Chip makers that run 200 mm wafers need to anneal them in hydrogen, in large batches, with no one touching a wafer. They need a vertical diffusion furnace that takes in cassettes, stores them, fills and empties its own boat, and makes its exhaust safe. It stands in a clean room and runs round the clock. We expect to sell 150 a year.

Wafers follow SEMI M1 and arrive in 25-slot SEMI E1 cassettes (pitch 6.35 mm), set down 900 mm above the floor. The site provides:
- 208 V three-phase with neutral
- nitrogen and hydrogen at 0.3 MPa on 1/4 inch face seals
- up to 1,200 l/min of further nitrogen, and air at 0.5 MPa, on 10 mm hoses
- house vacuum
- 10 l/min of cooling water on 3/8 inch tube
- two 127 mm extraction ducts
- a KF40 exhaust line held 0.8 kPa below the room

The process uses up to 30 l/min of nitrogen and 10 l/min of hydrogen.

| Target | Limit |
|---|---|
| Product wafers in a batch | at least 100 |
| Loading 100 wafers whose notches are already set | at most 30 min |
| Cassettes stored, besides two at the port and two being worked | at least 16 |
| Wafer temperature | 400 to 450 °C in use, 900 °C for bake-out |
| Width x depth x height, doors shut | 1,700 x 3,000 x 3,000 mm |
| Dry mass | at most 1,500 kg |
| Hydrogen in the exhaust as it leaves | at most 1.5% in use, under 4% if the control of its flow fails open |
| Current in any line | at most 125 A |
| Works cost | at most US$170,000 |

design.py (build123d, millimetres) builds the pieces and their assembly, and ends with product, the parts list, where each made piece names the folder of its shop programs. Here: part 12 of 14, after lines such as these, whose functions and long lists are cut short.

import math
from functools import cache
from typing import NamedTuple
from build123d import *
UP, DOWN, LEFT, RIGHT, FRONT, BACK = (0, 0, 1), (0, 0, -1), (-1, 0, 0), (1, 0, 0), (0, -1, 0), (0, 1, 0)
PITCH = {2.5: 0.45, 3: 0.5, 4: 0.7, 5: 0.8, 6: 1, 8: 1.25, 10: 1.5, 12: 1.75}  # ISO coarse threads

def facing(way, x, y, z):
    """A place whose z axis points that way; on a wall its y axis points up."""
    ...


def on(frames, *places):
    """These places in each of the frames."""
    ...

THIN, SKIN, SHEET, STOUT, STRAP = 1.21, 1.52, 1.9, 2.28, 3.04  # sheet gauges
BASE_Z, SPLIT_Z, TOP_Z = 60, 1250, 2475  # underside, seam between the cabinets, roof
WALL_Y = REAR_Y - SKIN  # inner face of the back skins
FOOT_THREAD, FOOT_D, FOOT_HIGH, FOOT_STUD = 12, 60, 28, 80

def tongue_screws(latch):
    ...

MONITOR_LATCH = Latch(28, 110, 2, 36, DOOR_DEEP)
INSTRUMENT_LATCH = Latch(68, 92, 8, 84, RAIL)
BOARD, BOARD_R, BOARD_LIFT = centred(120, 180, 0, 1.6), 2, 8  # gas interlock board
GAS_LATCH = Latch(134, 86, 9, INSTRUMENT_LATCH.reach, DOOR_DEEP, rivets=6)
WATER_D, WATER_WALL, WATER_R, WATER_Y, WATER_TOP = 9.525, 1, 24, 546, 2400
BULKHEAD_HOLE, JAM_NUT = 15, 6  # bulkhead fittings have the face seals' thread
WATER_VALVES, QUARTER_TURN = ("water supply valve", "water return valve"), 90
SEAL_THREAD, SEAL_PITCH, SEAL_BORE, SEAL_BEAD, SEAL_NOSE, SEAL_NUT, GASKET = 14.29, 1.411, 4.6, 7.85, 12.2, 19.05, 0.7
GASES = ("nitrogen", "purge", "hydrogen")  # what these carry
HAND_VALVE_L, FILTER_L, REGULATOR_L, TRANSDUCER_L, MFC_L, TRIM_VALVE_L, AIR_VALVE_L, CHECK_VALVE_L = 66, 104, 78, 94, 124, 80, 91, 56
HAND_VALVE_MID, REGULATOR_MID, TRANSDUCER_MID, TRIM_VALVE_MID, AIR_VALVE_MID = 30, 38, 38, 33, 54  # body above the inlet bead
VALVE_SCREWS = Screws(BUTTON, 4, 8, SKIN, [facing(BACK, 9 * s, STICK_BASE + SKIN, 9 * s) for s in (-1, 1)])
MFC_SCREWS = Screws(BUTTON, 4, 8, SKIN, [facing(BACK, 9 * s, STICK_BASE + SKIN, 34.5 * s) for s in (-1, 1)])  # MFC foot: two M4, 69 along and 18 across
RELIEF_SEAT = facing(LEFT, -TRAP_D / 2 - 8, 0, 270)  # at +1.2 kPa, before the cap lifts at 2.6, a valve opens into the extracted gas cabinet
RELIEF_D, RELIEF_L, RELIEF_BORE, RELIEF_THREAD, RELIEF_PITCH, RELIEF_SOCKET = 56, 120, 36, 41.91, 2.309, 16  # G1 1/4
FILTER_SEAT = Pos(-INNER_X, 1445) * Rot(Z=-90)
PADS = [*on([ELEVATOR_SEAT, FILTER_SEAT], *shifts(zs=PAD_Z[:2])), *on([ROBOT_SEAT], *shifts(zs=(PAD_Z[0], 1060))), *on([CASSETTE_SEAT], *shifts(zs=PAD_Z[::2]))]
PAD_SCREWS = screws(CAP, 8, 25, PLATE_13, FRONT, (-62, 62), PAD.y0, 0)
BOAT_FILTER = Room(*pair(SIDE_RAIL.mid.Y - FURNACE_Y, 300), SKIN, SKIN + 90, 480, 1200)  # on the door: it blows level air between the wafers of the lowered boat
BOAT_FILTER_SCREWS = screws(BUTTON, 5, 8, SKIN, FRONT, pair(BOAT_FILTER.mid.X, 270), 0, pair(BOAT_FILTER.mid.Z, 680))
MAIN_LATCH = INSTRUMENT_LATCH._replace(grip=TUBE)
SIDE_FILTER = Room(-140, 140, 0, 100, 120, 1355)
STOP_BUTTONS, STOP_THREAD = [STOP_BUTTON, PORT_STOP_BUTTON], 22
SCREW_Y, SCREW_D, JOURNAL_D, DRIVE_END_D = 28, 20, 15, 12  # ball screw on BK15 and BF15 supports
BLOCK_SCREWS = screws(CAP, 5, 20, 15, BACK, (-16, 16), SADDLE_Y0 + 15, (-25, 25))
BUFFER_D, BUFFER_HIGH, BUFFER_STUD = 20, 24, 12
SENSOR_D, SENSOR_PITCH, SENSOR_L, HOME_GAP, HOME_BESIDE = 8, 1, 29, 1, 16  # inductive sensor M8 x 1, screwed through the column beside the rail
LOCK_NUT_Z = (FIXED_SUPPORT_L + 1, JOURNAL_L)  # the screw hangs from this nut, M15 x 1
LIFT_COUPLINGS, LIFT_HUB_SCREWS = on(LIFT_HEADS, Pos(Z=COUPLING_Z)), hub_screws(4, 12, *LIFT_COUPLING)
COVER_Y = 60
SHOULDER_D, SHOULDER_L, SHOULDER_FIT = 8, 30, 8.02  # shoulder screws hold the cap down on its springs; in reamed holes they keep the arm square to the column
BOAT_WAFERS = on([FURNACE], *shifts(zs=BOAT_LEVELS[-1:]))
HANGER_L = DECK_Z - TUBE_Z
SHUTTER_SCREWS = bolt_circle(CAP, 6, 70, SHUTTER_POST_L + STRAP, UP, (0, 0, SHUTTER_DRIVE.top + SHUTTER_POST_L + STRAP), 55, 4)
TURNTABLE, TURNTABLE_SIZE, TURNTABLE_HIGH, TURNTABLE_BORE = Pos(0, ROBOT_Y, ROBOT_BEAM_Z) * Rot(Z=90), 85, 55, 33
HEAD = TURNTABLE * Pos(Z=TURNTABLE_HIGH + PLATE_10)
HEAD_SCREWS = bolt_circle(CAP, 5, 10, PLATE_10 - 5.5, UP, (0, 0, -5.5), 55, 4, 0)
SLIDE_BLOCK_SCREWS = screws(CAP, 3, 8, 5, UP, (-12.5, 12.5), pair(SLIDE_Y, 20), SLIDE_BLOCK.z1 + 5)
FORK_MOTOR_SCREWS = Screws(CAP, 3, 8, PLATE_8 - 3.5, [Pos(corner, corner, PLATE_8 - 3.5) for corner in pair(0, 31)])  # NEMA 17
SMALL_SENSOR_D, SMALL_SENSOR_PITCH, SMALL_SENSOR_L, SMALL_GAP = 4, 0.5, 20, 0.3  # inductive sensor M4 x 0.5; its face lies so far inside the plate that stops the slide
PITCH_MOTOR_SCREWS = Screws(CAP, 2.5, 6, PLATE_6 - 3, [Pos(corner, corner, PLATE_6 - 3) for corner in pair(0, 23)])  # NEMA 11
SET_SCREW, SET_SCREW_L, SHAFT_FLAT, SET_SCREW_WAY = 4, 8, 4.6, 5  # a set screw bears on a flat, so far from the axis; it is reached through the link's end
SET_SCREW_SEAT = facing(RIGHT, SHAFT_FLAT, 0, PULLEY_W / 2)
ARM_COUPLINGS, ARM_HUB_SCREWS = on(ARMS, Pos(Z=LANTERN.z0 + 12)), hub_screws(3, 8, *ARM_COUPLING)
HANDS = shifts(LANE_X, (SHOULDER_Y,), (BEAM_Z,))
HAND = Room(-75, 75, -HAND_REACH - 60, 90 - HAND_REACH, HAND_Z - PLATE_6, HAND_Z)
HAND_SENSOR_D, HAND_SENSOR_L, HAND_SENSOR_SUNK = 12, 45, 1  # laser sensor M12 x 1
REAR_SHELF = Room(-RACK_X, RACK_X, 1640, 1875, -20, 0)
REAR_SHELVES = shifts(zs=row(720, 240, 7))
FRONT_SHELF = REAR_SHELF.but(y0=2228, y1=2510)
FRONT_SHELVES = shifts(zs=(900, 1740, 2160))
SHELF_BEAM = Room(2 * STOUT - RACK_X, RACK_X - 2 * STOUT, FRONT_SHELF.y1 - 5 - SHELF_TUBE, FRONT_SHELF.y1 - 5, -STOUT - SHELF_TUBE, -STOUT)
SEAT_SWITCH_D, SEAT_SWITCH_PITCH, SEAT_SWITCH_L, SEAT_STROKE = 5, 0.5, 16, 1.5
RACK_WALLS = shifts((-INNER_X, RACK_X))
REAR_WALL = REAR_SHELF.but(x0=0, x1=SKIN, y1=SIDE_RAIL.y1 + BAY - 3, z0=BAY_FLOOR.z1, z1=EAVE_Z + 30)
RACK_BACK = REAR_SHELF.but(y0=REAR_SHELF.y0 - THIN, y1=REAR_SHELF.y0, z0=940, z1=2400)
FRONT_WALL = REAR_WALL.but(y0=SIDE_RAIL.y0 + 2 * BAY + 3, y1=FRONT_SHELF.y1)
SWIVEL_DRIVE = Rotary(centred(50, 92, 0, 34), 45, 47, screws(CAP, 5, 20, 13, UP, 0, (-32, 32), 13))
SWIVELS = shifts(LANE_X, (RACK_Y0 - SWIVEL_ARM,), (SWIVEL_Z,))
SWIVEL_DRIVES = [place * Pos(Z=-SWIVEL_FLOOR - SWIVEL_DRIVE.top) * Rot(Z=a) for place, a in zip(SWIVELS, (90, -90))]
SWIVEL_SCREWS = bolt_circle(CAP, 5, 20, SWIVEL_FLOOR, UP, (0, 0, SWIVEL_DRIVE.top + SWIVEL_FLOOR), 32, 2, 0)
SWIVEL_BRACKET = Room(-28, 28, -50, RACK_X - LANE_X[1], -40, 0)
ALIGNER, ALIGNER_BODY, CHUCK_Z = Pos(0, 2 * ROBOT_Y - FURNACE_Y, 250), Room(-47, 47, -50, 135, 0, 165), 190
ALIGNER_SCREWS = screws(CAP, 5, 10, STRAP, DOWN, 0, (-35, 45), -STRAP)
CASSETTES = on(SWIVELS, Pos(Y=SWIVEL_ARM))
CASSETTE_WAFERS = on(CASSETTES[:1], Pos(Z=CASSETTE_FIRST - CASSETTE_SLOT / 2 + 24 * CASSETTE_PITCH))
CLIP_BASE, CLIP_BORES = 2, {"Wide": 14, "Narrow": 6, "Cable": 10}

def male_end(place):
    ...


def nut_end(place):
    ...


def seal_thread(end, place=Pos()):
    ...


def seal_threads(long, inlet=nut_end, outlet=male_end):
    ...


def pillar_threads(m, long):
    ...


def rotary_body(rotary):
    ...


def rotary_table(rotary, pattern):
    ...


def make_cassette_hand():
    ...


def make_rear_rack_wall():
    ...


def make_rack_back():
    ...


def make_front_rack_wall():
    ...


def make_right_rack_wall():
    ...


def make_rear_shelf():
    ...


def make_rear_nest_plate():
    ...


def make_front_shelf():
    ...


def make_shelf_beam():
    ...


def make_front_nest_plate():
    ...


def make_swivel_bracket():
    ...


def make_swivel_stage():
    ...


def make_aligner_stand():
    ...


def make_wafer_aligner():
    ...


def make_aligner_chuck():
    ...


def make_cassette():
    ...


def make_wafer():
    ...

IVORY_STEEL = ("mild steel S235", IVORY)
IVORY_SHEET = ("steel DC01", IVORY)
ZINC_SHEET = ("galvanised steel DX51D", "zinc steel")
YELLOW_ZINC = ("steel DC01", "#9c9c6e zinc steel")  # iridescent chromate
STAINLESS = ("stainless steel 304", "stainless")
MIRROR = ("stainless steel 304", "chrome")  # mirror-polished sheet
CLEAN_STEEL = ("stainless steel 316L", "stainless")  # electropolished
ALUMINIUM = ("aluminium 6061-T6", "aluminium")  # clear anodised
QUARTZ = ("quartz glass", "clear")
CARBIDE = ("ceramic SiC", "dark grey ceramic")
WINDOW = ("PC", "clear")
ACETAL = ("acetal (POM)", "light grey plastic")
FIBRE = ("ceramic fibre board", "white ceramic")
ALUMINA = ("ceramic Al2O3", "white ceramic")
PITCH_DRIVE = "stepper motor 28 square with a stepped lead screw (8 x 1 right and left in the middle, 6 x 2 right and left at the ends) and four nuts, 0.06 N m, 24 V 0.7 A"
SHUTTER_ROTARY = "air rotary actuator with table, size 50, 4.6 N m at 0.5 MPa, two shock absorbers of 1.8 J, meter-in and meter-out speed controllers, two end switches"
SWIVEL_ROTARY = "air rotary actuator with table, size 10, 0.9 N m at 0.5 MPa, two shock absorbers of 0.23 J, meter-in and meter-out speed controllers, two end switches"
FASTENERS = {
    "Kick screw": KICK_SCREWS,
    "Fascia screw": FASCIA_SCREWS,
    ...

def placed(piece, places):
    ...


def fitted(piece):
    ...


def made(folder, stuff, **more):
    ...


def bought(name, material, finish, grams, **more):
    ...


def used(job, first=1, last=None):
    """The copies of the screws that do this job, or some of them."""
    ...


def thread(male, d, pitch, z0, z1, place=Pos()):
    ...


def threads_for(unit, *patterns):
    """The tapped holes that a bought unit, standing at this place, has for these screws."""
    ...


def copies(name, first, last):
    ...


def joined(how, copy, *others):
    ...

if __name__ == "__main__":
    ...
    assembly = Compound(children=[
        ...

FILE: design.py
        *placed(make_cassette_hand(), on(HANDS, HAND.at)),  # Cassette hand
        *placed(make_rear_rack_wall(), on(RACK_WALLS, REAR_WALL.at)),  # Rear rack wall
        RACK_BACK.at * make_rack_back(),  # Rack back-1
        RACK_WALLS[0] * FRONT_WALL.at * make_front_rack_wall(),  # Front rack wall-1
        RACK_WALLS[1] * FRONT_WALL.at * make_right_rack_wall(),  # Right rack wall-1
        *placed(make_rear_shelf(), on(REAR_SHELVES, REAR_SHELF.at)),  # Rear shelf
        *placed(make_rear_nest_plate(), on(REAR_SHELVES, REAR_SHELF.at)),  # Rear nest plate
        *placed(make_front_shelf(), on(FRONT_SHELVES, FRONT_SHELF.at)),  # Front shelf
        *placed(make_shelf_beam(), on(FRONT_SHELVES, SHELF_BEAM.at)),  # Shelf beam
        *placed(make_front_nest_plate(), on(FRONT_SHELVES, FRONT_SHELF.at)),  # Front nest plate
        *placed(make_swivel_bracket(), on(SWIVEL_DRIVES, SWIVEL_BRACKET.at)),  # Swivel bracket
        *placed(rotary_body(SWIVEL_DRIVE), SWIVEL_DRIVES),  # Swivel actuator
        *placed(rotary_table(SWIVEL_DRIVE, SWIVEL_SCREWS), SWIVEL_DRIVES),  # Swivel table
        *placed(make_swivel_stage(), SWIVELS),  # Swivel stage
        ALIGNER * make_aligner_stand(),  # Aligner stand-1
        ALIGNER * make_wafer_aligner(),  # Wafer aligner-1
        ALIGNER * make_aligner_chuck(),  # Aligner chuck-1
        *placed(make_cassette(), CASSETTES),  # Cassette
        *placed(make_wafer(), [*BOAT_WAFERS, *CASSETTE_WAFERS, ALIGNER * Pos(Z=CHUCK_Z)]),  # Wafer
        *fitted("Cap screw M2.5x6"),  # Cap screw M2.5x6
        *fitted("Cap screw M3x8"),  # Cap screw M3x8
        *fitted("Cap screw M3x12"),  # Cap screw M3x12
        *fitted("Cap screw M4x12"),  # Cap screw M4x12
        *fitted("Cap screw M4x16"),  # Cap screw M4x16
        *fitted("Cap screw M4x70"),  # Cap screw M4x70
        *fitted("Cap screw M5x10"),  # Cap screw M5x10
        *fitted("Cap screw M5x20"),  # Cap screw M5x20
        *fitted("Cap screw M6x30"),  # Cap screw M6x30
        *fitted("Cap screw M6x50"),  # Cap screw M6x50
        *fitted("Cap screw M6x70"),  # Cap screw M6x70
        *fitted("Cap screw M8x25"),  # Cap screw M8x25
        *fitted("Pan screw M3x30"),  # Pan screw M3x30
        *fitted("Button screw M3x6"),  # Button screw M3x6
        *fitted("Button screw M4x8"),  # Button screw M4x8
        *fitted("Button screw M5x8"),  # Button screw M5x8
        *fitted("Tapping screw 4.8x13"),  # Tapping screw 4.8x13
    ])

    product = {
        "name": "Vertical diffusion furnace",
        "yearly": 150,
        "pieces": {
            "Control post": made("control_post", IVORY_STEEL),
            "Foot plate": made("foot_plate", IVORY_STEEL),
            "Front sill": made("front_sill", IVORY_STEEL),
            "Control rail": made("control_rail", IVORY_STEEL),
            "Control mullion": made("control_mullion", IVORY_STEEL),
            "Control end rail": made("control_end_rail", IVORY_STEEL),
            "Fascia rail": made("fascia_rail", IVORY_STEEL),
            "Cover rail": made("cover_rail", IVORY_STEEL),
            "Cover strip": made("cover_strip", IVORY_STEEL),
            "Shelf bearer": made("shelf_bearer", IVORY_STEEL),
            "Control side skin": made("control_side_skin", IVORY_SHEET),
            "Control back skin": made("control_back_skin", IVORY_SHEET),
            "Control floor": made("control_floor", IVORY_SHEET),
            "Control top": made("control_top", IVORY_SHEET),
            "Fan plate": made("fan_plate", IVORY_SHEET),
            "Analyser plate": made("analyser_plate", IVORY_SHEET),
            "Rack angle": made("rack_angle", IVORY_SHEET),
            "Kick strip": made("kick_strip", IVORY_SHEET),
            "Fascia shelf": made("fascia_shelf", IVORY_SHEET),
            "Lower cover": made("lower_cover", IVORY_SHEET),
            "Upper cover": made("upper_cover", IVORY_SHEET),
            "Flush pull": bought("snap-in flush pull 117 x 54", "ABS", "chrome", 35),
            "Magnetic catch": bought("magnetic catch 45 x 30 x 13, 40 N", "PA6", "black plastic", 25),
            "Pot magnet": bought("neodymium pot magnet 13 x 4.5, 60 N", "steel", "zinc steel", 4.5),
            "Air filter frame": bought("snap-in air inlet filter 190 x 190", "ABS", "grey plastic", 130),
            "Air filter mat": bought("snap-in air inlet filter 190 x 190", "foam", "black foam", 8),
            "Fan frame": bought("axial fan with brushless motor, 80 square, 24 V 2.4 W, 64 m3/h", "PBT-GF30", "black plastic", 44),
            "Fan rotor": bought("axial fan with brushless motor, 80 square, 24 V 2.4 W, 64 m3/h", "PBT-GF30", "dark grey plastic", 30),
            "Fan guard": bought("wire finger guard for an 80 mm fan", "steel", "chrome", 16),
            "Oxygen analyser": bought("zirconia oxygen analyser, panel mount, 1 ppm to 100%, 100 V 70 W", "steel", "#1c1a22 paint", 6000),
            "Monitor door": made("monitor_door", IVORY_SHEET),
            "Monitor latch case": bought("flush slam latch 28 x 110, sprung", "zinc", "chrome", 70),
            "Monitor latch bolt": bought("flush slam latch 28 x 110, sprung", "zinc", "chrome", 60, threads=threads_for(Pos(), tongue_screws(MONITOR_LATCH))),
            "Monitor tongue": made("monitor_tongue", STAINLESS),
            "Pressure display": bought("digital panel meter 48 x 24, 4-20 mA, 24 V 1 W, snap-in", "PC", "#23202c plastic", 50),
            "Meter blank": bought("snap-in blanking plate 48 x 24", "ABS", "#dcd8ca plastic", 5),
            "Gas alarm unit": bought("four-channel gas alarm indicator 184 x 126, 24 V 12 W, snap-in", "ABS", "#232129 plastic", 1300),
            "Instrument door": made("instrument_door", IVORY_SHEET),
            "Door latch case": bought("flush slam latch 68 x 92, sprung, with a stem to suit the grip", "zinc", "chrome", 140),
            "Instrument latch bolt": bought("flush slam latch 68 x 92, sprung, with a stem to suit the grip", "zinc", "steel", 130, threads=threads_for(Pos(), tongue_screws(INSTRUMENT_LATCH))),
            "Door tongue": made("door_tongue", STAINLESS),
            "Instrument window": made("instrument_window", WINDOW),
            "Rack panel": made("rack_panel", IVORY_SHEET),
            "Dead front": made("dead_front", ZINC_SHEET),
            "Isolator plate": made("isolator_plate", ZINC_SHEET),
            "Isolator base": bought("extended rotary handle for a moulded-case breaker, with detents, padlockable, shaft 8 x 420", "PA6", "yellow plastic", 70),
            "Isolator handle": bought("extended rotary handle for a moulded-case breaker, with detents, padlockable, shaft 8 x 420", "steel", "red plastic", 240),
            "Temperature controller": bought("four-zone cascade temperature controller 192 x 96, 24 V 15 W, snap-in", "ABS", "#3a444c plastic", 1500),
            "Overheat detector": bought("four-channel overtemperature detector 192 x 96, 24 V 8 W, snap-in", "ABS", "#343a38 plastic", 1200),
            "Flow readout": bought("four-channel flow controller readout 144 x 48, 24 V 10 W, snap-in", "ABS", "#27404e plastic", 600),
            "Test socket": bought("round thermocouple panel socket 16 mm, snap-in", "PA6", "black plastic", 9),
            "Panel rail": made("panel_rail", IVORY_STEEL),
            "Power plate": made("power_plate", ZINC_SHEET),
            "Main breaker": bought("earth-leakage circuit breaker, 4-pole, 208 V 125 A, IP20 box clamps, with rotary mechanism, undervoltage release, reset contact and a line-side tap fused at 2 A", "PBT-GF30", "dark grey plastic", 1450),
            "Circuit protector": bought("two two-pole circuit protectors in one case, 250 V 10 A, IP20 box clamps", "PBT-GF30", "light grey plastic", 380),
            "Heater contactor": bought("magnetic contactor, 3-pole 110 A, IP20 twin box clamps, NC mirror contact, coil 24 V", "PBT-GF30", "grey plastic", 1400),
            "Safety relay": bought("emergency-off relay, two channels, monitored reset, four contacts, supply 100 to 240 V 5 W, its own 24 V for the buttons", "PA6", "yellow plastic", 320),
            "Thyristor unit": bought("single-phase thyristor power controller on a heat sink, 120 V 60 A, IP20 box clamps, with a 63 A semiconductor fuse in a finger-safe carrier", "aluminium", "black anodised", 1300),
            "Mains terminal": bought("closed distribution block, IP20, 7-pole 600 V 150 A, two poles earthed through its foot", "PA6", "grey plastic", 650),
            "Servo amplifier": bought("AC servo amplifier 400 W, 208 V, CANopen, safe torque off, brake output", "PC", "light grey plastic", 1000),
            "Stepper driver": bought("four-axis microstepping driver with stall detection and encoder inputs, CANopen, safe torque off, 24 V 3 A a phase", "aluminium", "black paint", 700),
            "Control transformer": bought("cased isolating transformer 208 / 100 V, 2 kVA, two fused outputs of 8 A, IP20 terminals", "steel", "grey paint", 24000),
            "Backup supply": bought("uninterruptible power supply 100 V 750 VA, 500 W, with a remote-off loop that cuts its output when open", "steel", "black paint", 11000),
            "DC supply": bought("switching power supply 24 V 25 A, 600 W, IP20 terminals", "aluminium", "aluminium", 2600),
            "Controller shelf": made("controller_shelf", ZINC_SHEET),
            "Sequence case": made("sequence_case", YELLOW_ZINC),
            "Sequence chassis": made("sequence_chassis", YELLOW_ZINC),
            "Sequence controller": bought("card-rack PLC with eight cards: digital, analogue, RS-485 and CANopen, 24 V 25 W", "PC", "dark grey plastic", 3200),
            "Interlock case": made("interlock_case", YELLOW_ZINC),
            "Interlock chassis": made("interlock_chassis", YELLOW_ZINC),
            "Board post": bought("hexagon pillar M3, male and female, 8 long", "brass", "brass", 2, threads=[thread(True, 3, 0.5, -5, 0), thread(False, 3, 0.5, BOARD_LIFT, 2)]),
            "Interlock board": made("interlock_board", ("FR4", "green")),
            "Signal socket": bought("Mini-Fit panel socket, 16-way, snap-in", "PA6", "black plastic", 12),
            "Terminal plate": made("terminal_plate", ("steel DC01", "#b98a78 paint")),
            "Terminal strip": bought("front-entry terminal strip with bridges, 24-pole 300 V 15 A", "bakelite", "black plastic", 260),
            "Fuse holder": bought("snap-in fuse holder with a 5 x 20 fuse, 5 A", "PA6", "black plastic", 8),
            "Wire duct": bought("slotted wiring duct 40 x 40 with lid", "PVC", "#6d7b8c plastic", 260),
            "Wire duct lid": bought("lid of a slotted wiring duct, 40 wide", "PVC", "#6d7b8c plastic", 80),
            "Cross duct": bought("slotted wiring duct 40 x 40, 230 long", "PVC", "#6d7b8c plastic", 75),
            "Cross duct lid": bought("lid of a slotted wiring duct, 40 wide, 230 long", "PVC", "#6d7b8c plastic", 23),
            "Feedthrough": bought("snap-in D-sub 25 bulkhead coupler, sealed", "PBT-GF30", "black plastic", 30),
            "Mains gland": bought("snap-in cable gland for a 50 hole in 1.5 to 2.3 sheet, 22 to 32", "PA6", "black plastic", 45),
            "Conduit gland": bought("snap-in gland for a 50 hole and corrugated conduit 29", "PA6", "black plastic", 40),
            "Grommet": bought("snap-in grommet for a 25 hole, bore 18", "PA6", "black plastic", 2),
            "Pipe seal": bought("sealing grommet for a 34 hole and a 1 inch pipe", "silicone rubber", "red rubber", 5),
            "Hose union": bought("snap-in bulkhead union, 10 mm push-in", "PBT-GF30", "light grey plastic", 16),
            **{f"{size} clip": bought(f"self-adhesive cable clip with a ratchet strap, for {d}", "PA6", "#b9ac84 plastic", 2) for size, d in CLIP_BORES.items()},
            "Long lacing bar": made("long_lacing_bar", IVORY_STEEL),
            "Tie loop": made("tie_loop", IVORY_STEEL),
            "Cable tray": made("cable_tray", IVORY_SHEET),
            "Robot mast": made("robot_mast", IVORY_SHEET),
            "Stocker mast": made("stocker_mast", IVORY_SHEET),
            "Robot energy chain": bought("corrugated clean-room energy chain 25 x 17 inside, R48, 550 long", "PP", "black plastic", 70, flexible=True),
            "Stocker energy chain": bought("corrugated clean-room energy chain 25 x 17 inside, R48, 1040 long", "PP", "black plastic", 130, flexible=True),
            "Chain anchor": bought("end bracket with cable clamp, 28 wide", "PA6", "black plastic", 12),
            "Gas post": made("gas_post", IVORY_STEEL),
            "Post plug": bought("snap-in blanking plug for a 12 mm hole", "PA6", "black plastic", 1),
            "Gas rail": made("gas_rail", IVORY_STEEL),
            "Gas end rail": made("gas_end_rail", IVORY_STEEL),
            "Gas mullion": made("gas_mullion", IVORY_STEEL),
            "Duct strap": made("duct_strap", IVORY_STEEL),
            "Gas left skin": made("gas_left_skin", IVORY_SHEET),
            "Gas right skin": made("gas_right_skin", IVORY_SHEET),
            "Gas back skin": made("gas_back_skin", IVORY_SHEET),
            "Gas roof": made("gas_roof", IVORY_SHEET),
            "Extraction collar": made("extraction_collar", STAINLESS),
            "Duct cover": made("duct_cover", IVORY_SHEET),
            "Pocket": made("pocket", IVORY_SHEET),
            "Left gas door": made("left_gas_door", IVORY_SHEET),
            "Gas latch case": bought("flush slam latch 134 x 86, sprung", "stainless steel 304", "chrome", 170),
            "Gas latch bolt": bought("flush slam latch 134 x 86, sprung", "stainless steel 304", "stainless", 130, threads=threads_for(Pos(), tongue_screws(GAS_LATCH))),
            "Right gas door": made("right_gas_door", IVORY_SHEET),
            "Door window": made("door_window", WINDOW),
            "Tag hook": bought("self-adhesive clip 36 x 34", "ABS", "#e3dcc0 plastic", 6),
            "Shoot bolt case": bought("weld-on slam bolt 8 mm, keyed, 18 mm throw, with a 6 N spring, a hold-back notch and a Bowden cable anchor", "stainless steel 304", "stainless", 90),
            "Shoot bolt": bought("weld-on slam bolt 8 mm, keyed, 18 mm throw, with a 6 N spring, a hold-back notch and a Bowden cable anchor", "stainless steel 304", "stainless", 28),
            "Side box hood": made("side_box_hood", IVORY_SHEET),
            "Side box strip": made("side_box_strip", IVORY_STEEL),
            "Side box cover": made("side_box_cover", IVORY_SHEET),
            "Side duct": made("side_duct", IVORY_SHEET),
            "Draught switch": bought("differential pressure switch 20 to 200 Pa, 24 V", "PC", "black plastic", 180),
            "Draught pipe": made("draught_pipe", STAINLESS),
            "Gas panel": made("gas_panel", STAINLESS),
            "Valve bracket": made("valve_bracket", STAINLESS),
            "Flow controller bracket": made("flow_controller_bracket", STAINLESS),
            "Hand valve": bought("quarter-turn diaphragm valve, 1/4 face seal, nut and male ends", "stainless steel 316L", "stainless", 220, threads=seal_threads(HAND_VALVE_L) + threads_for(Pos(Z=-HAND_VALVE_MID), VALVE_SCREWS)),
            "Hand valve lever": bought("quarter-turn diaphragm valve, 1/4 face seal, nut and male ends", "PA6", "black plastic", 15),
            "Gas filter": bought("nickel membrane line filter 3 nm, 1/4 face seal, nut and male ends", "stainless steel 316L", "stainless", 130, threads=seal_threads(FILTER_L)),
            "Gas regulator": bought("tied-diaphragm gas regulator 0 to 0.4 MPa, 1/4 face seal, nut and male ends", "stainless steel 316L", "stainless", 620, threads=seal_threads(REGULATOR_L)),
            "Regulator knob": bought("tied-diaphragm gas regulator 0 to 0.4 MPa, 1/4 face seal, nut and male ends", "ABS", "black plastic", 35),
            "Pressure transducer": bought("flow-through pressure transducer 1 MPa, 4-20 mA, 1/4 face seal nuts", "stainless steel 316L", "stainless", 210, threads=seal_threads(TRANSDUCER_L, outlet=nut_end)),
            "Branch transducer": bought("flow-through pressure transducer 1 MPa, 4-20 mA, 1/4 face seal nuts, with a weld branch", "stainless steel 316L", "stainless", 215, threads=seal_threads(TRANSDUCER_L, outlet=nut_end)),
            "Flow controller": bought("thermal mass flow controller 30 slm, normally open, 124 over 1/4 male face seals, 24 V 4 W", "stainless steel 316L", "#9c2f38 paint", 740, inside="stainless", threads=seal_threads(MFC_L, male_end) + threads_for(Pos(Z=-MFC_L / 2), MFC_SCREWS)),
            "Trim valve": bought("air-operated diaphragm valve with flow trim, normally closed, 1/4 face seal, nut and male ends", "stainless steel 316L", "stainless", 310, threads=seal_threads(TRIM_VALVE_L)),
            "Open trim valve": bought("air-operated diaphragm valve with flow trim, normally open, 1/4 face seal, nut and male ends", "stainless steel 316L", "stainless", 310, threads=seal_threads(TRIM_VALVE_L)),
            "Air valve": bought("air-operated diaphragm shut-off valve, normally closed, 1/4 face seal, nut and male ends", "stainless steel 316L", "stainless", 280, threads=seal_threads(AIR_VALVE_L) + threads_for(Pos(Z=-AIR_VALVE_MID), VALVE_SCREWS)),
            "Open air valve": bought("air-operated diaphragm shut-off valve, normally open, 1/4 face seal, nut and male ends", "stainless steel 316L", "stainless", 280, threads=seal_threads(AIR_VALVE_L) + threads_for(Pos(Z=-AIR_VALVE_MID), VALVE_SCREWS)),
            "Check valve": bought("all-welded check valve, 1/4 face seal, nut and male ends", "stainless steel 316L", "stainless", 90, threads=seal_threads(CHECK_VALVE_L)),
            "Male gland": bought("weld gland with male nut, 1/4 face seal", "stainless steel 316L", "stainless", 24, threads=[seal_thread(male_end)]),
            "Nut gland": bought("weld gland with female nut, 1/4 face seal", "stainless steel 316L", "stainless", 33, threads=[seal_thread(nut_end)]),
            "Header union": bought("union of two long weld glands, 1/4 face seal, made up", "stainless steel 316L", "stainless", 62),
            "Weld elbow": bought("miniature butt-weld elbow, 1/4 tube", "stainless steel 316L", "stainless", 6),
            "Weld tee": bought("miniature butt-weld tee, 1/4 tube", "stainless steel 316L", "stainless", 7),
            "Gas bulkhead": bought("bulkhead union, 1/4 male face seals", "stainless steel 316L", "stainless", 75,
                                   threads=[seal_thread(male_end, Rot(X=180)), thread(True, SEAL_THREAD, SEAL_PITCH, -4.8, -30 - SKIN, Pos(Z=60))]),  # its upper end takes the site's line
            "Nitrogen supply line": made("nitrogen_supply_line", CLEAN_STEEL),
            "Purge supply line": made("purge_supply_line", CLEAN_STEEL),
            "Hydrogen supply line": made("hydrogen_supply_line", CLEAN_STEEL),
            "Branch line": made("branch_line", CLEAN_STEEL),
            "First outlet line": made("first_outlet_line", CLEAN_STEEL),
            "Second outlet line": made("second_outlet_line", CLEAN_STEEL),
            "Header nipple": made("header_nipple", CLEAN_STEEL),
            "Header line": made("header_line", CLEAN_STEEL),
            "Mixed gas line": made("mixed_gas_line", CLEAN_STEEL),
            "Line clamp": made("line_clamp", ALUMINIUM),
            "Detector bracket": made("detector_bracket", IVORY_STEEL),
            "Hydrogen detector": bought("hydrogen detector head, 0 to 2000 ppm, 24 V 5 W", "aluminium", "#3d474e paint", 1400),
            "Air plate": made("air_plate", IVORY_STEEL),
            "Air regulator": bought("compressed-air regulator 0.05 to 0.7 MPa, 6 mm push-in ports", "aluminium", "black paint", 190),
            "Pilot valve bank": bought("manifold of fourteen solenoid pilot valves, D-sub 15 with pin n on station n and pin 15 common, the last six behind a soft-start dump valve that vents when off, 24 V 0.5 W each, 4 mm push-in ports", "aluminium", "light grey plastic", 620),
            "Sample filter": bought("sample gas filter with needle valve, 1/4 compression ports", "stainless steel 316", "stainless", 260),
            "Sample line": made("sample_line", CLEAN_STEEL),
            "Sample valve": bought("solenoid valve with two normally closed seats, FKM, for hydrogen, 6 mm ports, 24 V 4 W", "stainless steel 316", "stainless", 480),
            "Line rest": made("line_rest", STAINLESS),
            "Purge stand": made("purge_stand", IVORY_SHEET),
            "Purge regulator": bought("dilution nitrogen regulator with 75 mm gauge, 0 to 0.4 MPa, Cv 1.1, 10 mm ports", "stainless steel 316", "stainless", 750),
            "Purge knob": bought("dilution nitrogen regulator with 75 mm gauge, 0 to 0.4 MPa, Cv 1.1, 10 mm ports", "ABS", "black plastic", 30),
            "Purge dial": bought("dilution nitrogen regulator with 75 mm gauge, 0 to 0.4 MPa, Cv 1.1, 10 mm ports", "aluminium", "white paint", 8),
            "Meter bracket": made("meter_bracket", IVORY_STEEL),
            "Water meter": bought("spring-float water flowmeter for any mounting position, 2 to 15 l/min, with inlet valve and 24 V flow switch, 3/8 compression ports", "stainless steel 304", "#55707c paint", 650),
            "Water valve": bought("quarter-turn plug valve with PTFE sleeve, bulkhead body, 3/8 compression", "stainless steel 316", "stainless", 320, threads=[thread(True, SEAL_THREAD, SEAL_PITCH, 30, -SKIN)]),
            "Water valve handle": bought("quarter-turn plug valve with PTFE sleeve, bulkhead body, 3/8 compression", "stainless steel 316", "stainless", 50),
            "Water elbow": bought("bulkhead elbow, 3/8 compression to a 3/8 tube stub", "stainless steel 316", "stainless", 95,
                                  threads=[thread(True, SEAL_THREAD, SEAL_PITCH, 28, WALL_Y - WATER_Y, facing(BACK, 0, 0, 0))]),
            "Bulkhead nut": bought("jam nut 9/16-18, 3/4 across flats", "stainless steel 316", "stainless", 8, threads=[thread(False, SEAL_THREAD, SEAL_PITCH, 0, JAM_NUT)]),
            "Water drop pipe": made("water_drop_pipe", STAINLESS),
            "Water supply pipe": made("water_supply_pipe", STAINLESS),
            "Water return pipe": made("water_return_pipe", STAINLESS),
            "Water clamp": made("water_clamp", ALUMINIUM),
            "Exhaust elbow": bought("union elbow, 1 inch compression, with a 1/4 sample port", "stainless steel 316", "stainless", 480),
            "Trap pipe": made("trap_pipe", CLEAN_STEEL),
            "Exhaust trap": bought("condensate trap and dilution chamber, 4 litres, compression ports 1 inch in and 1 1/2 inch out", "stainless steel 316", "stainless", 4100,
                                   threads=[thread(True, RELIEF_THREAD, RELIEF_PITCH, -4, RELIEF_SOCKET, RELIEF_SEAT)]),
            "Dilution flow switch": bought("nitrogen flow switch with reed contact, 200 to 1500 slm, set at 900, 12 mm compression outlet, 24 V", "stainless steel 316", "stainless", 190),
            "Exhaust pressure switch": bought("diaphragm pressure switch for fuel gases and hydrogen, opens at +0.5 kPa, sealed contact, 12 mm compression port, 24 V", "stainless steel 316", "stainless", 180),
            "Relief valve": bought("low-pressure poppet relief valve G1 1/4, opens at 1.2 kPa, 1100 slm at 2 kPa, FKM seat", "stainless steel 316", "stainless", 800,
                                   threads=[thread(False, RELIEF_THREAD, RELIEF_PITCH, 0, RELIEF_SOCKET + 2)]),
            "Drip tray": made("drip_tray", STAINLESS),
            "Leak sensor": bought("optical water leak sensor in a self-adhesive holder, PNP, on when dry, 24 V", "PVC", "light grey plastic", 12),
            "Hose end": bought("swaged hose end with a 3/8 compression nut, 16 bar", "stainless steel 316", "stainless", 32),
            "Exhaust riser": made("exhaust_riser", CLEAN_STEEL),
            "Riser sleeve": made("riser_sleeve", ("rubber EPDM", "black rubber")),
            "Exhaust flange": bought("KF40 butt-weld flange for 1 1/2 inch tube, 20 long", "stainless steel 316L", "stainless", 55),
            "Main post": made("main_post", IVORY_STEEL),
            "Main foot plate": made("main_foot_plate", IVORY_STEEL),
            "Side rail": made("side_rail", IVORY_STEEL),
            "Cross rail": made("cross_rail", IVORY_STEEL),
            "Spine rail": made("spine_rail", IVORY_STEEL),
            "Column pad": made("column_pad", IVORY_STEEL),
            "Tie lug": made("tie_lug", IVORY_STEEL),
            "Bay floor": made("bay_floor", IVORY_SHEET),
            "Lower bulkhead": made("lower_bulkhead", IVORY_SHEET),
            "Upper bulkhead": made("upper_bulkhead", IVORY_SHEET),
            "Main roof": made("main_roof", IVORY_SHEET),
            "Side panel": made("side_panel", IVORY_SHEET),
            "Heater panel": made("heater_panel", IVORY_SHEET),
            "Port apron": made("port_apron", IVORY_SHEET),
            "Console panel": made("console_panel", IVORY_SHEET),
            "Main controller": bought("panel computer with 12 inch touch screen, 24 V 30 W, snap-in", "ABS", "dark grey plastic", 2600),
            "Service door": made("service_door", IVORY_SHEET),
            "Port door": made("port_door", IVORY_SHEET),
            "Main latch bolt": bought("flush slam latch 68 x 92, sprung, with a stem to suit the grip", "zinc", "steel", 150, threads=threads_for(Pos(), tongue_screws(MAIN_LATCH))),
            "Port window": made("port_window", WINDOW),
            "Side filter": bought("slim fan filter unit 1235 x 280 x 100, ULPA, 0.35 m/s, 100 V 60 W", "aluminium", "aluminium", 11000, threads=threads_for(FILTER_SEAT * SIDE_FILTER.at, PAD_SCREWS.repeated(PADS[2:4]))),
            "Roof filter": bought("slim fan filter unit 750 x 300 x 100, ULPA, 0.35 m/s, 100 V 45 W", "aluminium", "aluminium", 7500),
            "Boat filter": bought("slim fan filter unit 720 x 300 x 90, glass ULPA for 250 C behind a polished perforated face, 0.5 m/s, 100 V 50 W", "aluminium", "aluminium", 6500,
                                  threads=threads_for(BOAT_FILTER.at, BOAT_FILTER_SCREWS)),

            "Signal tower": bought("signal tower 50 mm, three lamps and buzzer, 24 V 4 W", "ABS", "light grey plastic", 180),
            "Left hinge pin": bought("lift-off flag hinge, left, 10 x 50, weld-on", "stainless steel 304", "stainless", 22),
            "Left hinge socket": bought("lift-off flag hinge, left, 10 x 50, weld-on", "stainless steel 304", "stainless", 18),
            "Right hinge pin": bought("lift-off flag hinge, right, 10 x 50, weld-on", "stainless steel 304", "stainless", 22),
            "Right hinge socket": bought("lift-off flag hinge, right, 10 x 50, weld-on", "stainless steel 304", "stainless", 18),
            "Door stop": made("door_stop", IVORY_STEEL),
            "Gas door seal": bought("self-adhesive EPDM foam strip 10 x 7, 4.2 m", "foam", "black rubber", 40),
            "Service door seal": bought("self-adhesive silicone foam strip 10 x 7, 3.6 m", "foam", "black rubber", 60),
            "Door switch": bought("inductive safety door switch 36 x 14 x 16, 4 mm range, 24 V, two channels", "PBT-GF30", "red plastic", 20),
            "Earth tab": bought("weld-on earth tab 6.3 x 0.8", "steel", "zinc steel", 1),
            "Levelling foot": bought("adjuster foot M12 with lock nut, base 60, 500 kg", "steel", "black plastic", 290, threads=[thread(True, FOOT_THREAD, PITCH[FOOT_THREAD], BASE_Z, FOOT_HIGH + FOOT_STUD)]),
            "Stop switch": bought("emergency stop button 22 mm, latching, two NC contacts, with guard ring", "PA6", "#e3dcc0 plastic", 70, threads=[thread(True, STOP_THREAD, 1, -SKIN, -14)]),
            "Stop switch nut": bought("ring nut M22 x 1 for a panel button", "PA6", "black plastic", 3, threads=[thread(False, STOP_THREAD, 1, 0, -6)]),
            "Grey stop button": bought("emergency stop button 22 mm, latching, two NC contacts, with guard ring", "PA6", "#7b8587 plastic", 12),
            "Red stop button": bought("emergency stop button 22 mm, latching, two NC contacts, with guard ring", "PA6", "red plastic", 12),
            "Elevator column": made("elevator_column", ALUMINIUM),
            "Robot column": made("robot_column", ALUMINIUM),
            "Cassette column": made("cassette_column", ALUMINIUM),
            "Elevator rail": bought("linear guide size 20, long blocks, clean-room grease", "bearing steel", "ground steel", 2700),
            "Robot rail": bought("linear guide size 20, long blocks, clean-room grease", "bearing steel", "ground steel", 2060),
            "Cassette rail": bought("linear guide size 20, long blocks, clean-room grease", "bearing steel", "ground steel", 4200),
            "Guide block": bought("linear guide size 20, long blocks, clean-room grease", "bearing steel", "steel", 390, threads=threads_for(Pos(), BLOCK_SCREWS)),
            "Lift buffer": bought("urethane-faced stop pin 20 x 24 with M6 stud", "steel", "black plastic", 35, threads=[thread(True, 6, 1, -BUFFER_STUD, 0)]),
            "Home sensor": bought("inductive proximity sensor M8 x 1 with lock nut and lead, 3 mm on all metals, PNP, 24 V", "stainless steel 303", "stainless", 14, threads=[thread(True, SENSOR_D, SENSOR_PITCH, -1.5, 4 - SENSOR_L)]),
            "Elevator screw": bought("ground ball screw 20 x 5 with flanged nut and machined ends", "bearing steel", "ground steel", 2900, threads=[thread(True, JOURNAL_D, 1, *LOCK_NUT_Z[::-1])]),
            "Robot screw": bought("ground ball screw 20 x 20 with flanged nut and machined ends", "bearing steel", "ground steel", 2300, threads=[thread(True, JOURNAL_D, 1, *LOCK_NUT_Z[::-1])]),
            "Cassette screw": bought("ground ball screw 20 x 20 with flanged nut and machined ends", "bearing steel", "ground steel", 4500, threads=[thread(True, JOURNAL_D, 1, *LOCK_NUT_Z[::-1])]),
            "Elevator nut": bought("ground ball screw 20 x 5 with flanged nut and machined ends", "bearing steel", "steel", 350),
            "Lift nut": bought("ground ball screw 20 x 20 with flanged nut and machined ends", "bearing steel", "steel", 400),
            "Fixed support": bought("ball screw end bearing unit, fixed side, 15 bore, with lock nut", "steel C45", "blackened steel", 450),
            "Fixed support race": bought("ball screw end bearing unit, fixed side, 15 bore, with lock nut", "bearing steel", "ground steel", 58, threads=[thread(False, JOURNAL_D, 1, *LOCK_NUT_Z)]),
            "Free support": bought("ball screw end bearing unit, free side, 15 bore", "steel C45", "blackened steel", 310),
            "Free support race": bought("ball screw end bearing unit, free side, 15 bore", "bearing steel", "ground steel", 14),
            "Lift coupling": bought("clamping disc coupling 40 x 44, bores 12 and 14, 8 N m", "aluminium", "aluminium", 125, threads=threads_for(Pos(), LIFT_HUB_SCREWS)),
            "Motor plate": made("motor_plate", ALUMINIUM),
            "Lift motor": bought("AC servo motor 400 W with brake and absolute encoder, 60 square, 1.27 N m, 3000 rpm", "aluminium", "black paint", 1360),
            "Lift motor shaft": bought("AC servo motor 400 W with brake and absolute encoder, 60 square, 1.27 N m, 3000 rpm", "steel", "ground steel", 300),
            "Lift saddle": made("lift_saddle", ALUMINIUM),
            "Lift cover": made("lift_cover", MIRROR),
            "Cassette top cover": made("cassette_top_cover", MIRROR),
            "Elevator saddle": made("elevator_saddle", ALUMINIUM),
            "Elevator cheek": made("elevator_cheek", ALUMINIUM),
            "Elevator arm": made("elevator_arm", ALUMINIUM),
            "Heat shield": made("heat_shield", MIRROR),
            "Shield post": bought("hexagon pillar M5, male and female, 60 long", "stainless steel 304", "stainless", 25, threads=pillar_threads(5, COVER_Y)),
            "Seal cap": made("seal_cap", CLEAN_STEEL),
            "Cap spring": bought("compression spring, wire 3, outside 22, free length 33, ground ends, 26 N/mm", "stainless spring steel", "stainless", 16),
            "Cap bolt": bought("shoulder bolt 8 x 30 with a short M6 thread", "stainless steel 304", "stainless", 19, threads=[thread(True, 6, 1, SHOULDER_L, SHOULDER_L + 9)]),
            "Main seal": bought("hollow O-ring, 300 inside, cord 5 with a bore of 3, 60 Shore A", "rubber FKM", "black rubber", 23),
            "Injector seal": bought("ORING 6x1.5", "rubber FKM", "black rubber", 0.1),
            "Pedestal plate": made("pedestal_plate", QUARTZ),
            "Pedestal rod": made("pedestal_rod", QUARTZ),
            "Pedestal fin": made("pedestal_fin", QUARTZ),
            "Boat pin": made("boat_pin", QUARTZ),
            "Boat plate": made("boat_plate", CARBIDE),
            "Boat rod": made("boat_rod", CARBIDE),
            "Manifold": made("manifold", CLEAN_STEEL),
            "Cooling half ring": made("cooling_half_ring", CLEAN_STEEL),
            "Ring link": made("ring_link", CLEAN_STEEL),
            "Manifold hanger": bought("hexagon pillar M6, male and female, 36 long", "stainless steel 304", "stainless", 40, threads=pillar_threads(6, HANGER_L)),
            "Inlet port": made("inlet_port", CLEAN_STEEL),
            "Gas injector": made("gas_injector", QUARTZ),
            "Profile thermocouple": bought("five-point type R profile thermocouple in a bent quartz sheath 6 x 905, with ten loose compensating wires of 0.08 mm2", "quartz glass", "clear", 60),
            "Guide eye": made("guide_eye", QUARTZ),
            "Process tube": made("process_tube", QUARTZ),
            "Tube cushion": made("tube_cushion", ("PTFE", "white plastic")),
            "Tube clamp": made("tube_clamp", STAINLESS),
            "Feed line": made("feed_line", CLEAN_STEEL),
            "Exhaust stub": made("exhaust_stub", CLEAN_STEEL),
            "Exhaust pipe": made("exhaust_pipe", CLEAN_STEEL),
            "Exhaust union": bought("straight union, 1 inch compression, bored through, with PTFE ferrules", "stainless steel 316", "stainless", 290),
            "Scavenger hood": made("scavenger_hood", STAINLESS),
            "Scavenger duct": made("scavenger_duct", STAINLESS),
            "Mouth detector": bought("hydrogen sensor head, 0 to 2000 ppm, 4-20 mA, 24 V 2 W, snap-in for a 25 hole", "PBT-GF30", "dark grey plastic", 45),
            "Cable screen": made("cable_screen", MIRROR),
            "Heater deck": made("heater_deck", IVORY_STEEL),
            "Heater flange": made("heater_flange", STAINLESS),
            "Heater shell": made("heater_shell", STAINLESS),
            "Heater lid": made("heater_lid", STAINLESS),
            "Lining ring": made("lining_ring", FIBRE),
            "Throat ring": made("throat_ring", FIBRE),
            "Coil comb": made("coil_comb", ALUMINA),
            "Lining plug": made("lining_plug", FIBRE),
            "Heating coil": made("heating_coil", ("kanthal FeCrAl", "steel")),
            "Coil terminal": made("coil_terminal", ("kanthal FeCrAl", "steel")),
            "Terminal bush": bought("alumina shoulder bush 16 x 82, bore 8", "ceramic Al2O3", "white ceramic", 58),
            "Zone thermocouple": bought("duplex type R thermocouple for control and overtemperature, alumina sheath 8 x 72", "ceramic Al2O3", "white ceramic", 45),
            "Water jacket": made("water_jacket", ("copper", "copper")),
            "Shutter actuator": bought(SHUTTER_ROTARY, "aluminium", "aluminium", 2100),
            "Shutter table": bought(SHUTTER_ROTARY, "aluminium", "steel", 500, threads=threads_for(Pos(), SHUTTER_SCREWS)),
            "Shutter post": made("shutter_post", ALUMINIUM),
            "Shutter blade": made("shutter_blade", STAINLESS),
            "Robot beam": made("robot_beam", ALUMINIUM),
            "Robot turn drive": bought("hollow rotary actuator 85 with stepper motor and home sensor, 18 to 1, 2.8 N m, crossed rollers, 24 V 2 A", "aluminium", "black anodised", 950),
            "Robot turntable": bought("hollow rotary actuator 85 with stepper motor and home sensor, 18 to 1, 2.8 N m, crossed rollers, 24 V 2 A", "steel", "steel", 450, threads=threads_for(TURNTABLE, HEAD_SCREWS.repeated([HEAD]))),
            "Head base": made("head_base", ALUMINIUM),
            "Tail plate": made("tail_plate", ALUMINIUM),
            "Nose plate": made("nose_plate", ACETAL),
            "Fork rail": bought("miniature linear guide size 15, stainless, clean-room grease", "stainless steel 440C", "ground steel", 360),
            "Fork block": bought("miniature linear guide size 15, stainless, clean-room grease", "stainless steel 440C", "steel", 60, threads=threads_for(Pos(), SLIDE_BLOCK_SCREWS)),
            "Fork motor": bought("stepper motor 42 square with lead screw 8 x 8 and nut, 0.4 N m, 24 V 1.7 A", "steel", "black paint", 290, threads=threads_for(Pos(), FORK_MOTOR_SCREWS)),
            "Fork screw": bought("stepper motor 42 square with lead screw 8 x 8 and nut, 0.4 N m, 24 V 1.7 A", "stainless steel 304", "steel", 200),
            "Fork nut": bought("stepper motor 42 square with lead screw 8 x 8 and nut, 0.4 N m, 24 V 1.7 A", "acetal (POM)", "black plastic", 3),
            "Single carriage": made("single_carriage", ALUMINIUM),
            "Middle finger": made("middle_finger", STAINLESS),
            "Stack carriage": made("stack_carriage", ALUMINIUM),
            "Pitch plate": made("pitch_plate", ALUMINIUM),
            "Pitch rod": bought("hardened guide shaft 4 x 64", "bearing steel", "ground steel", 6),
            "Pitch bush": bought("stainless ball bushing for a 4 mm shaft, 8 x 12", "bearing steel", "ground steel", 2),
            "Pitch motor": bought(PITCH_DRIVE, "steel", "black paint", 90, threads=threads_for(Pos(), PITCH_MOTOR_SCREWS)),
            "Pitch screw": bought(PITCH_DRIVE, "stainless steel 304", "steel", 32),
            "Outer pitch nut": bought(PITCH_DRIVE, "bronze", "brass", 6),
            "Inner pitch nut": bought(PITCH_DRIVE, "bronze", "brass", 4),
            "Inner holder": made("inner_holder", ALUMINIUM),
            "Outer holder": made("outer_holder", ALUMINIUM),
            "Wafer fork": made("wafer_fork", ALUMINA),
            "Fork strip": made("fork_strip", STAINLESS),
            "Fork tail block": made("fork_tail_block", ALUMINIUM),
            "Slide sensor": bought("inductive proximity sensor M4 x 0.5 with a locking patch and lead, 1 mm on all metals, PNP, 24 V", "stainless steel 303", "stainless", 2,
                            threads=[thread(True, SMALL_SENSOR_D, SMALL_SENSOR_PITCH, 0, -SMALL_SENSOR_L)]),
            "Field terminal": bought("valve terminal on RS-485 with ten M8 sockets, two vacuum valves with switches and a tapping, 24 V", "PBT-GF30", "grey plastic", 420),
            "Arm beam": made("arm_beam", ALUMINIUM),
            "Arm board": made("arm_board", ("FR4", "green")),
            "Shoulder sleeve": made("shoulder_sleeve", STAINLESS),
            "Shoulder bearing": {"bought": "BEARING 6902"},
            "Shoulder bearing race": {"bought": "BEARING 6902"},
            "Shoulder shaft": made("shoulder_shaft", STAINLESS),
            "Joint sleeve": made("joint_sleeve", STAINLESS),
            "Joint bearing": {"bought": "BEARING 6800"},
            "Joint bearing race": {"bought": "BEARING 6800"},
            "Joint shaft": made("joint_shaft", STAINLESS),
            "Wrist shaft": made("wrist_shaft", STAINLESS),
            "Elbow spacer": made("elbow_spacer", STAINLESS),
            "Shoulder pulley": bought("toothed pulley HTD 3M, 64 teeth, 9 wide, press bore 34", "aluminium", "aluminium", 54),
            "Elbow pulley": bought("toothed pulley HTD 3M, 32 teeth, 9 wide, bore 10 H7, tapped M4", "aluminium", "aluminium", 17, threads=[thread(False, SET_SCREW, PITCH[SET_SCREW], 0, SET_SCREW_L + 1, SET_SCREW_SEAT)]),
            "Sleeve pulley": bought("toothed pulley HTD 3M, 32 teeth, 9 wide, press bore 23", "aluminium", "aluminium", 8),
            "Wrist pulley": bought("toothed pulley HTD 3M, 64 teeth, 9 wide, bore 10 H7, tapped M4", "aluminium", "aluminium", 75, threads=[thread(False, SET_SCREW, PITCH[SET_SCREW], 0, SET_SCREW_L + 1, SET_SCREW_SEAT)]),
            "Pulley set screw": {"bought": f"ISO4026 M{SET_SCREW}x{SET_SCREW_L}", "finish": "stainless"},
            "Arm belt": bought("toothed belt HTD 3M, 168 teeth, 9 wide", "polyurethane rubber", "black rubber", 11, flexible=True),
            "Lower link": made("lower_link", ALUMINIUM),
            "Upper link": made("upper_link", ALUMINIUM),
            "Link cover": made("link_cover", STAINLESS),
            "Coupling housing": made("coupling_housing", ALUMINIUM),
            "Arm coupling": bought("clamping disc coupling 28 x 30, bores 10, 4 N m", "stainless steel 304", "chrome", 100, threads=threads_for(Pos(), ARM_HUB_SCREWS)),
            "Arm motor": bought("stepper motor 42 with encoder and strain wave gear 50 to 1, 3.5 N m, 24 V 1.4 A", "steel", "steel", 560),
            "Arm motor shaft": bought("stepper motor 42 with encoder and strain wave gear 50 to 1, 3.5 N m, 24 V 1.4 A", "steel", "ground steel", 60),
            "Wrist plate": made("wrist_plate", ALUMINIUM),
            "Hand ramp": made("hand_ramp", MIRROR),
            "Hand sensor": bought("laser sensor M12 x 1 with background suppression, lock nut and lead, taught to 185 mm, class 1, PNP, 24 V", "stainless steel 303", "stainless", 30,
                                  threads=[thread(True, HAND_SENSOR_D, SENSOR_PITCH, 0, 8 - HAND_SENSOR_L)]),
            "Seat switch": bought("plunger switch M5 x 0.5 with lock nut and side lead, 0.5 N, closes after 1 mm, 24 V", "stainless steel 303", "stainless", 4,
                                  threads=[thread(True, SEAT_SWITCH_D, SEAT_SWITCH_PITCH, -0.2, -8)]),
            "Cassette hand": made("cassette_hand", ALUMINIUM),
            "Rear rack wall": made("rear_rack_wall", MIRROR),
            "Rack back": made("rack_back", MIRROR),
            "Front rack wall": made("front_rack_wall", MIRROR),
            "Right rack wall": made("right_rack_wall", MIRROR),
            "Rear shelf": made("rear_shelf", STAINLESS),
            "Rear nest plate": made("rear_nest_plate", STAINLESS),
            "Front shelf": made("front_shelf", STAINLESS),
            "Shelf beam": made("shelf_beam", STAINLESS),
            "Front nest plate": made("front_nest_plate", STAINLESS),
            "Swivel bracket": made("swivel_bracket", STAINLESS),
            "Swivel actuator": bought(SWIVEL_ROTARY, "aluminium", "aluminium", 520),
            "Swivel table": bought(SWIVEL_ROTARY, "aluminium", "steel", 130, threads=threads_for(Pos(), SWIVEL_SCREWS)),
            "Swivel stage": made("swivel_stage", ALUMINIUM),
            "Aligner stand": made("aligner_stand", STAINLESS),
            "Wafer aligner": bought("notch aligner for 200 mm wafers with stepper motor, vacuum chuck and edge sensor, 24 V 30 W", "aluminium", "black anodised", 3400, threads=threads_for(Pos(), ALIGNER_SCREWS)),
            "Aligner chuck": bought("notch aligner for 200 mm wafers with stepper motor, vacuum chuck and edge sensor, 24 V 30 W", "PEEK", "#b9a88c plastic", 25),
            "Cassette": bought("open cassette for 25 wafers of 200 mm", "PP", "#2f3440 plastic", 780, prop=True),
            "Wafer": bought("silicon wafer 200 mm, notched", "silicon", "#6f7480 plastic", 53, prop=True),
            **{pattern.piece: {"bought": pattern.name, "finish": "stainless"} for pattern in FASTENERS.values()},
        },
        "bodies": {
            "frame": ["Main post-1"],
            "upper cover": ["Upper cover-1", "Flush pull-1", "Flush pull-2"],
            "lower fan": ["Fan rotor-1"],
            "middle fan": ["Fan rotor-2"],
            "upper fan": ["Fan rotor-3"],
            "monitor door": ["Monitor door-1", "Monitor latch case-1", *copies("Pressure display", 1, 3), *copies("Meter blank", 1, 5), "Gas alarm unit-1",
                "Right hinge socket-4", "Right hinge socket-5", "Tie loop-1"],
            "monitor latch": ["Monitor latch bolt-1", "Monitor tongue-1", *used("Monitor tongue screw")],
            "instrument door": ["Instrument door-1", "Door latch case-1", "Instrument window-1", "Earth tab-2", *copies("Left hinge socket", 1, 3)],
            "instrument latch": ["Instrument latch bolt-1", "Door tongue-1", *used("Instrument tongue screw")],
            "isolator": ["Isolator handle-1"],
            "left gas door": ["Left gas door-1", "Shoot bolt case-2", "Gas latch case-1", "Door window-1", "Door window-2", *copies("Left hinge socket", 4, 6)],
            "gas latch": ["Gas latch bolt-1", "Door tongue-4", *used("Gas tongue screw")],
            "right gas door": ["Right gas door-1", "Door window-3", "Door window-4", "Tag hook-1", "Tag hook-2", "Shoot bolt case-1", *copies("Right hinge socket", 1, 3)],
            "shoot bolt": ["Shoot bolt-1"],
            "top bolt": ["Shoot bolt-2"],
            "service door": ["Service door-1", "Boat filter-1", *used("Boat filter screw"), "Tie loop-4", "Door latch case-2", "Earth tab-4", *copies("Left hinge socket", 7, 9)],
            "port door": ["Port door-1", "Door latch case-3", "Port window-1", "Left hinge socket-10", "Left hinge socket-11"],
            "service latch": ["Main latch bolt-1", "Door tongue-2", *used("Main tongue screw", 1, 2)],
            "port latch": ["Main latch bolt-2", "Door tongue-3", *used("Main tongue screw", 3, 4)],
            "utility stop": ["Grey stop button-1"],
            "port stop": ["Red stop button-1"],
            "elevator": [*copies("Guide block", 1, 4), *used("Block screw", 1, 16), "Elevator nut-1", *used("Elevator nut screw"), "Elevator saddle-1", "Elevator cheek-1",
                "Elevator cheek-2", *copies("Cap bolt", 5, 12), "Elevator arm-1", *copies("Cap spring", 1, 4)],
            "robot lift": ["Guide block-5", "Guide block-6", *used("Block screw", 17, 24), "Lift nut-1", *used("Lift nut screw", 1, 4), "Lift saddle-1", *used("Beam screw", 1, 3),
                "Robot beam-1", "Robot turn drive-1", *used("Turn drive screw"), "Chain anchor-1", *used("Anchor screw", 1, 1)],
            "cassette lift": ["Guide block-7", "Guide block-8", *used("Block screw", 25, 32), "Lift nut-2", *used("Lift nut screw", 5, 8), "Lift saddle-2",
                *used("Beam screw", 4, 6), "Arm beam-1", "Shoulder sleeve-1", "Shoulder sleeve-2", *used("Sleeve screw", 1, 3), *used("Sleeve screw", 7, 9), "Shoulder bearing-1",
                "Shoulder bearing-2", "Shoulder bearing-3", "Shoulder bearing-4", "Shoulder pulley-1", "Shoulder pulley-2", "Coupling housing-1", "Coupling housing-2", "Arm motor-1",
                "Arm motor-2", *used("Arm motor screw"), "Chain anchor-2", *used("Anchor screw", 2, 2), "Arm board-1", *used("Arm board screw"), "Home sensor-4", "Home sensor-5", "Hand sensor-1", "Hand sensor-2"],
            "elevator screw": ["Elevator screw-1", "Fixed support race-1", "Free support race-1", "Lift coupling-1", *used("Lift hub screw", 1, 2), "Lift motor shaft-1"],
            "robot screw": ["Robot screw-1", "Fixed support race-2", "Free support race-2", "Lift coupling-2", *used("Lift hub screw", 3, 4), "Lift motor shaft-2"],
            "cassette screw": ["Cassette screw-1", "Fixed support race-3", "Free support race-3", "Lift coupling-3", *used("Lift hub screw", 5, 6), "Lift motor shaft-3"],
            "cap": ["Seal cap-1", *copies("Cap bolt", 1, 4), "Main seal-1", "Pedestal plate-1", *copies("Pedestal rod", 1, 3), *copies("Pedestal fin", 1, 4), "Pedestal plate-2",
                *copies("Boat pin", 1, 4), "Boat plate-1", "Boat plate-2", *copies("Boat rod", 1, 4), "Wafer-1"],
            "shutter": ["Shutter table-1", "Shutter post-1", "Shutter blade-1", *used("Shutter screw")],
            "robot head": ["Robot turntable-1", "Head base-1", *used("Head screw"), "Tail plate-1", "Nose plate-1", *used("End plate screw"), "Fork rail-1", "Fork rail-2",
                *used("Fork rail screw"), "Fork motor-1", "Fork motor-2", *used("Fork motor screw"), "Slide sensor-1", "Slide sensor-2"],
            "single fork": ["Fork block-1", *used("Fork block screw", 1, 4), "Fork nut-1", *used("Fork nut screw", 1, 2), "Single carriage-1", "Middle finger-1",
                *used("Finger screw"), "Wafer fork-3", "Fork strip-3", "Fork tail block-3"],
            "four forks": ["Fork block-2", *used("Fork block screw", 5, 8), "Fork nut-2", *used("Fork nut screw", 3, 4), "Stack carriage-1", "Pitch plate-1",
                *used("Pitch plate screw"), "Pitch rod-1", "Pitch rod-2", "Pitch motor-1", *used("Pitch motor screw"), "Slide sensor-3"],
            "single fork screw": ["Fork screw-1"],
            "four fork screw": ["Fork screw-2"],
            "top fork": ["Pitch bush-1", "Pitch bush-2", "Outer pitch nut-1", "Outer holder-1", "Wafer fork-1", "Fork strip-1", "Fork tail block-1"],
            "upper fork": ["Pitch bush-3", "Pitch bush-4", "Inner pitch nut-1", "Inner holder-1", "Wafer fork-2", "Fork strip-2", "Fork tail block-2"],
            "lower fork": ["Pitch bush-5", "Pitch bush-6", "Inner pitch nut-2", "Inner holder-2", "Wafer fork-4", "Fork strip-4", "Fork tail block-4"],
            "bottom fork": ["Pitch bush-7", "Pitch bush-8", "Outer pitch nut-2", "Outer holder-2", "Wafer fork-5", "Fork strip-5", "Fork tail block-5"],
            "pitch screw": ["Pitch screw-1"],
            "left lower link": ["Joint sleeve-1", *used("Sleeve screw", 4, 6), "Joint bearing-1", "Joint bearing-2", "Shoulder bearing race-1", "Shoulder bearing race-2",
                "Shoulder shaft-1", *used("Shaft screw", 1, 3), "Sleeve pulley-1", "Arm belt-1", "Lower link-1", "Link cover-1", *used("Link cover screw", 1, 2), "Arm coupling-1",
                *used("Arm hub screw", 1, 2), "Arm motor shaft-1"],
            "left upper link": ["Joint sleeve-2", *used("Wrist sleeve screw", 1, 3), "Joint bearing-3", "Joint bearing-4", "Joint bearing race-1", "Joint bearing race-2",
                "Joint shaft-1", *used("Shaft screw", 4, 6), "Elbow spacer-1", "Elbow pulley-1", "Pulley set screw-1", "Arm belt-2", "Upper link-1", "Link cover-2", *used("Link cover screw", 3, 4)],
            "right lower link": ["Joint sleeve-3", *used("Sleeve screw", 10, 12), "Joint bearing-5", "Joint bearing-6", "Shoulder bearing race-3", "Shoulder bearing race-4",
                "Shoulder shaft-2", *used("Shaft screw", 10, 12), "Sleeve pulley-2", "Arm belt-3", "Lower link-2", "Link cover-3", *used("Link cover screw", 5, 6), "Arm coupling-2",
                *used("Arm hub screw", 3, 4), "Arm motor shaft-2"],
            "right upper link": ["Joint sleeve-4", *used("Wrist sleeve screw", 4, 6), "Joint bearing-7", "Joint bearing-8", "Joint bearing race-5", "Joint bearing race-6",
                "Joint shaft-2", *used("Shaft screw", 13, 15), "Elbow spacer-2", "Elbow pulley-2", "Pulley set screw-3", "Arm belt-4", "Upper link-2", "Link cover-4", *used("Link cover screw", 7, 8)],
            "left hand": ["Joint bearing race-3", "Joint bearing race-4", "Wrist shaft-1", *used("Shaft screw", 7, 9), "Wrist pulley-1", "Pulley set screw-2", "Wrist plate-1", "Hand ramp-1",
                *used("Ramp screw", 1, 4), "Cassette hand-1"],
            "right hand": ["Joint bearing race-7", "Joint bearing race-8", "Wrist shaft-2", *used("Shaft screw", 16, 18), "Wrist pulley-2", "Pulley set screw-4", "Wrist plate-2", "Hand ramp-2",
                *used("Ramp screw", 5, 8), "Cassette hand-2"],
            "left swivel": ["Swivel table-1", "Swivel stage-1", *used("Swivel screw", 1, 2), "Cassette-1", "Wafer-2"],
            "right swivel": ["Swivel table-2", "Swivel stage-2", *used("Swivel screw", 3, 4), "Cassette-2"],
            "aligner chuck": ["Aligner chuck-1", "Wafer-3"],
            **{f"{gas} valve": [f"Hand valve lever-{k}"] for k, gas in enumerate(GASES, 1)},
            **{f"{gas} regulator": [f"Regulator knob-{k}"] for k, gas in enumerate(GASES, 1)},
            "dilution regulator": ["Purge knob-1"],
            **{name: [f"Water valve handle-{k}"] for k, name in enumerate(WATER_VALVES, 1)},
        },
        "joins": [
            # Control cabinet: MIG-welded frame, stitch-welded skins
            *joined("weld", "Foot plate-1", "Control post-1"),
            *joined("weld", "Foot plate-2", "Control post-2"),
            *joined("weld", "Foot plate-3", "Control post-3"),
            *joined("weld", "Foot plate-4", "Control post-4"),
            *joined("weld", "Front sill-1", "Control post-1", "Control post-3", "Foot plate-1", "Foot plate-3"),
            *joined("weld", "Control rail-1", "Control post-2", "Control post-4", "Foot plate-2", "Foot plate-4"),
            *joined("weld", "Control rail-2", "Control post-1", "Control post-3"),
            *joined("weld", "Control rail-3", "Control post-2", "Control post-4"),
            *joined("weld", "Control mullion-1", "Front sill-1", "Control rail-2"),
            *joined("weld", "Control mullion-2", "Control rail-1", "Control rail-3"),
            *joined("weld", "Control end rail-1", "Control post-1", "Control post-2", "Foot plate-1", "Foot plate-2"),
            *joined("weld", "Control end rail-2", "Control post-1", "Control post-2"),
            *joined("weld", "Control end rail-3", "Control post-3", "Control post-4", "Foot plate-3", "Foot plate-4"),
            *joined("weld", "Control end rail-4", "Control post-3", "Control post-4"),
            *joined("weld", "Fascia rail-1", "Control post-1", "Control mullion-1"),
            *joined("weld", "Cover rail-1", "Control post-1", "Control mullion-1"),
            *joined("weld", "Cover strip-1", "Control post-1"),
            *joined("weld", "Cover strip-2", "Control mullion-1"),
            *joined("weld", "Control back skin-1", "Control post-2", "Control post-4", "Control mullion-2"),
            *joined("weld", "Control floor-1", "Control end rail-1", "Control end rail-3", "Control back skin-1"),
            *joined("weld", "Shelf bearer-1", "Control post-1", "Control back skin-1"),
            *joined("weld", "Shelf bearer-2", "Control mullion-1", "Control back skin-1"),
            *joined("weld", "Rack angle-1", "Control mullion-1"),
            *joined("weld", "Rack angle-2", "Control post-3"),
            *joined("weld", "Control side skin-1", "Control post-1", "Control post-2", "Control end rail-1", "Control end rail-2"),
            *joined("weld", "Control side skin-2", "Control post-3", "Control post-4", "Control end rail-3", "Control end rail-4"),
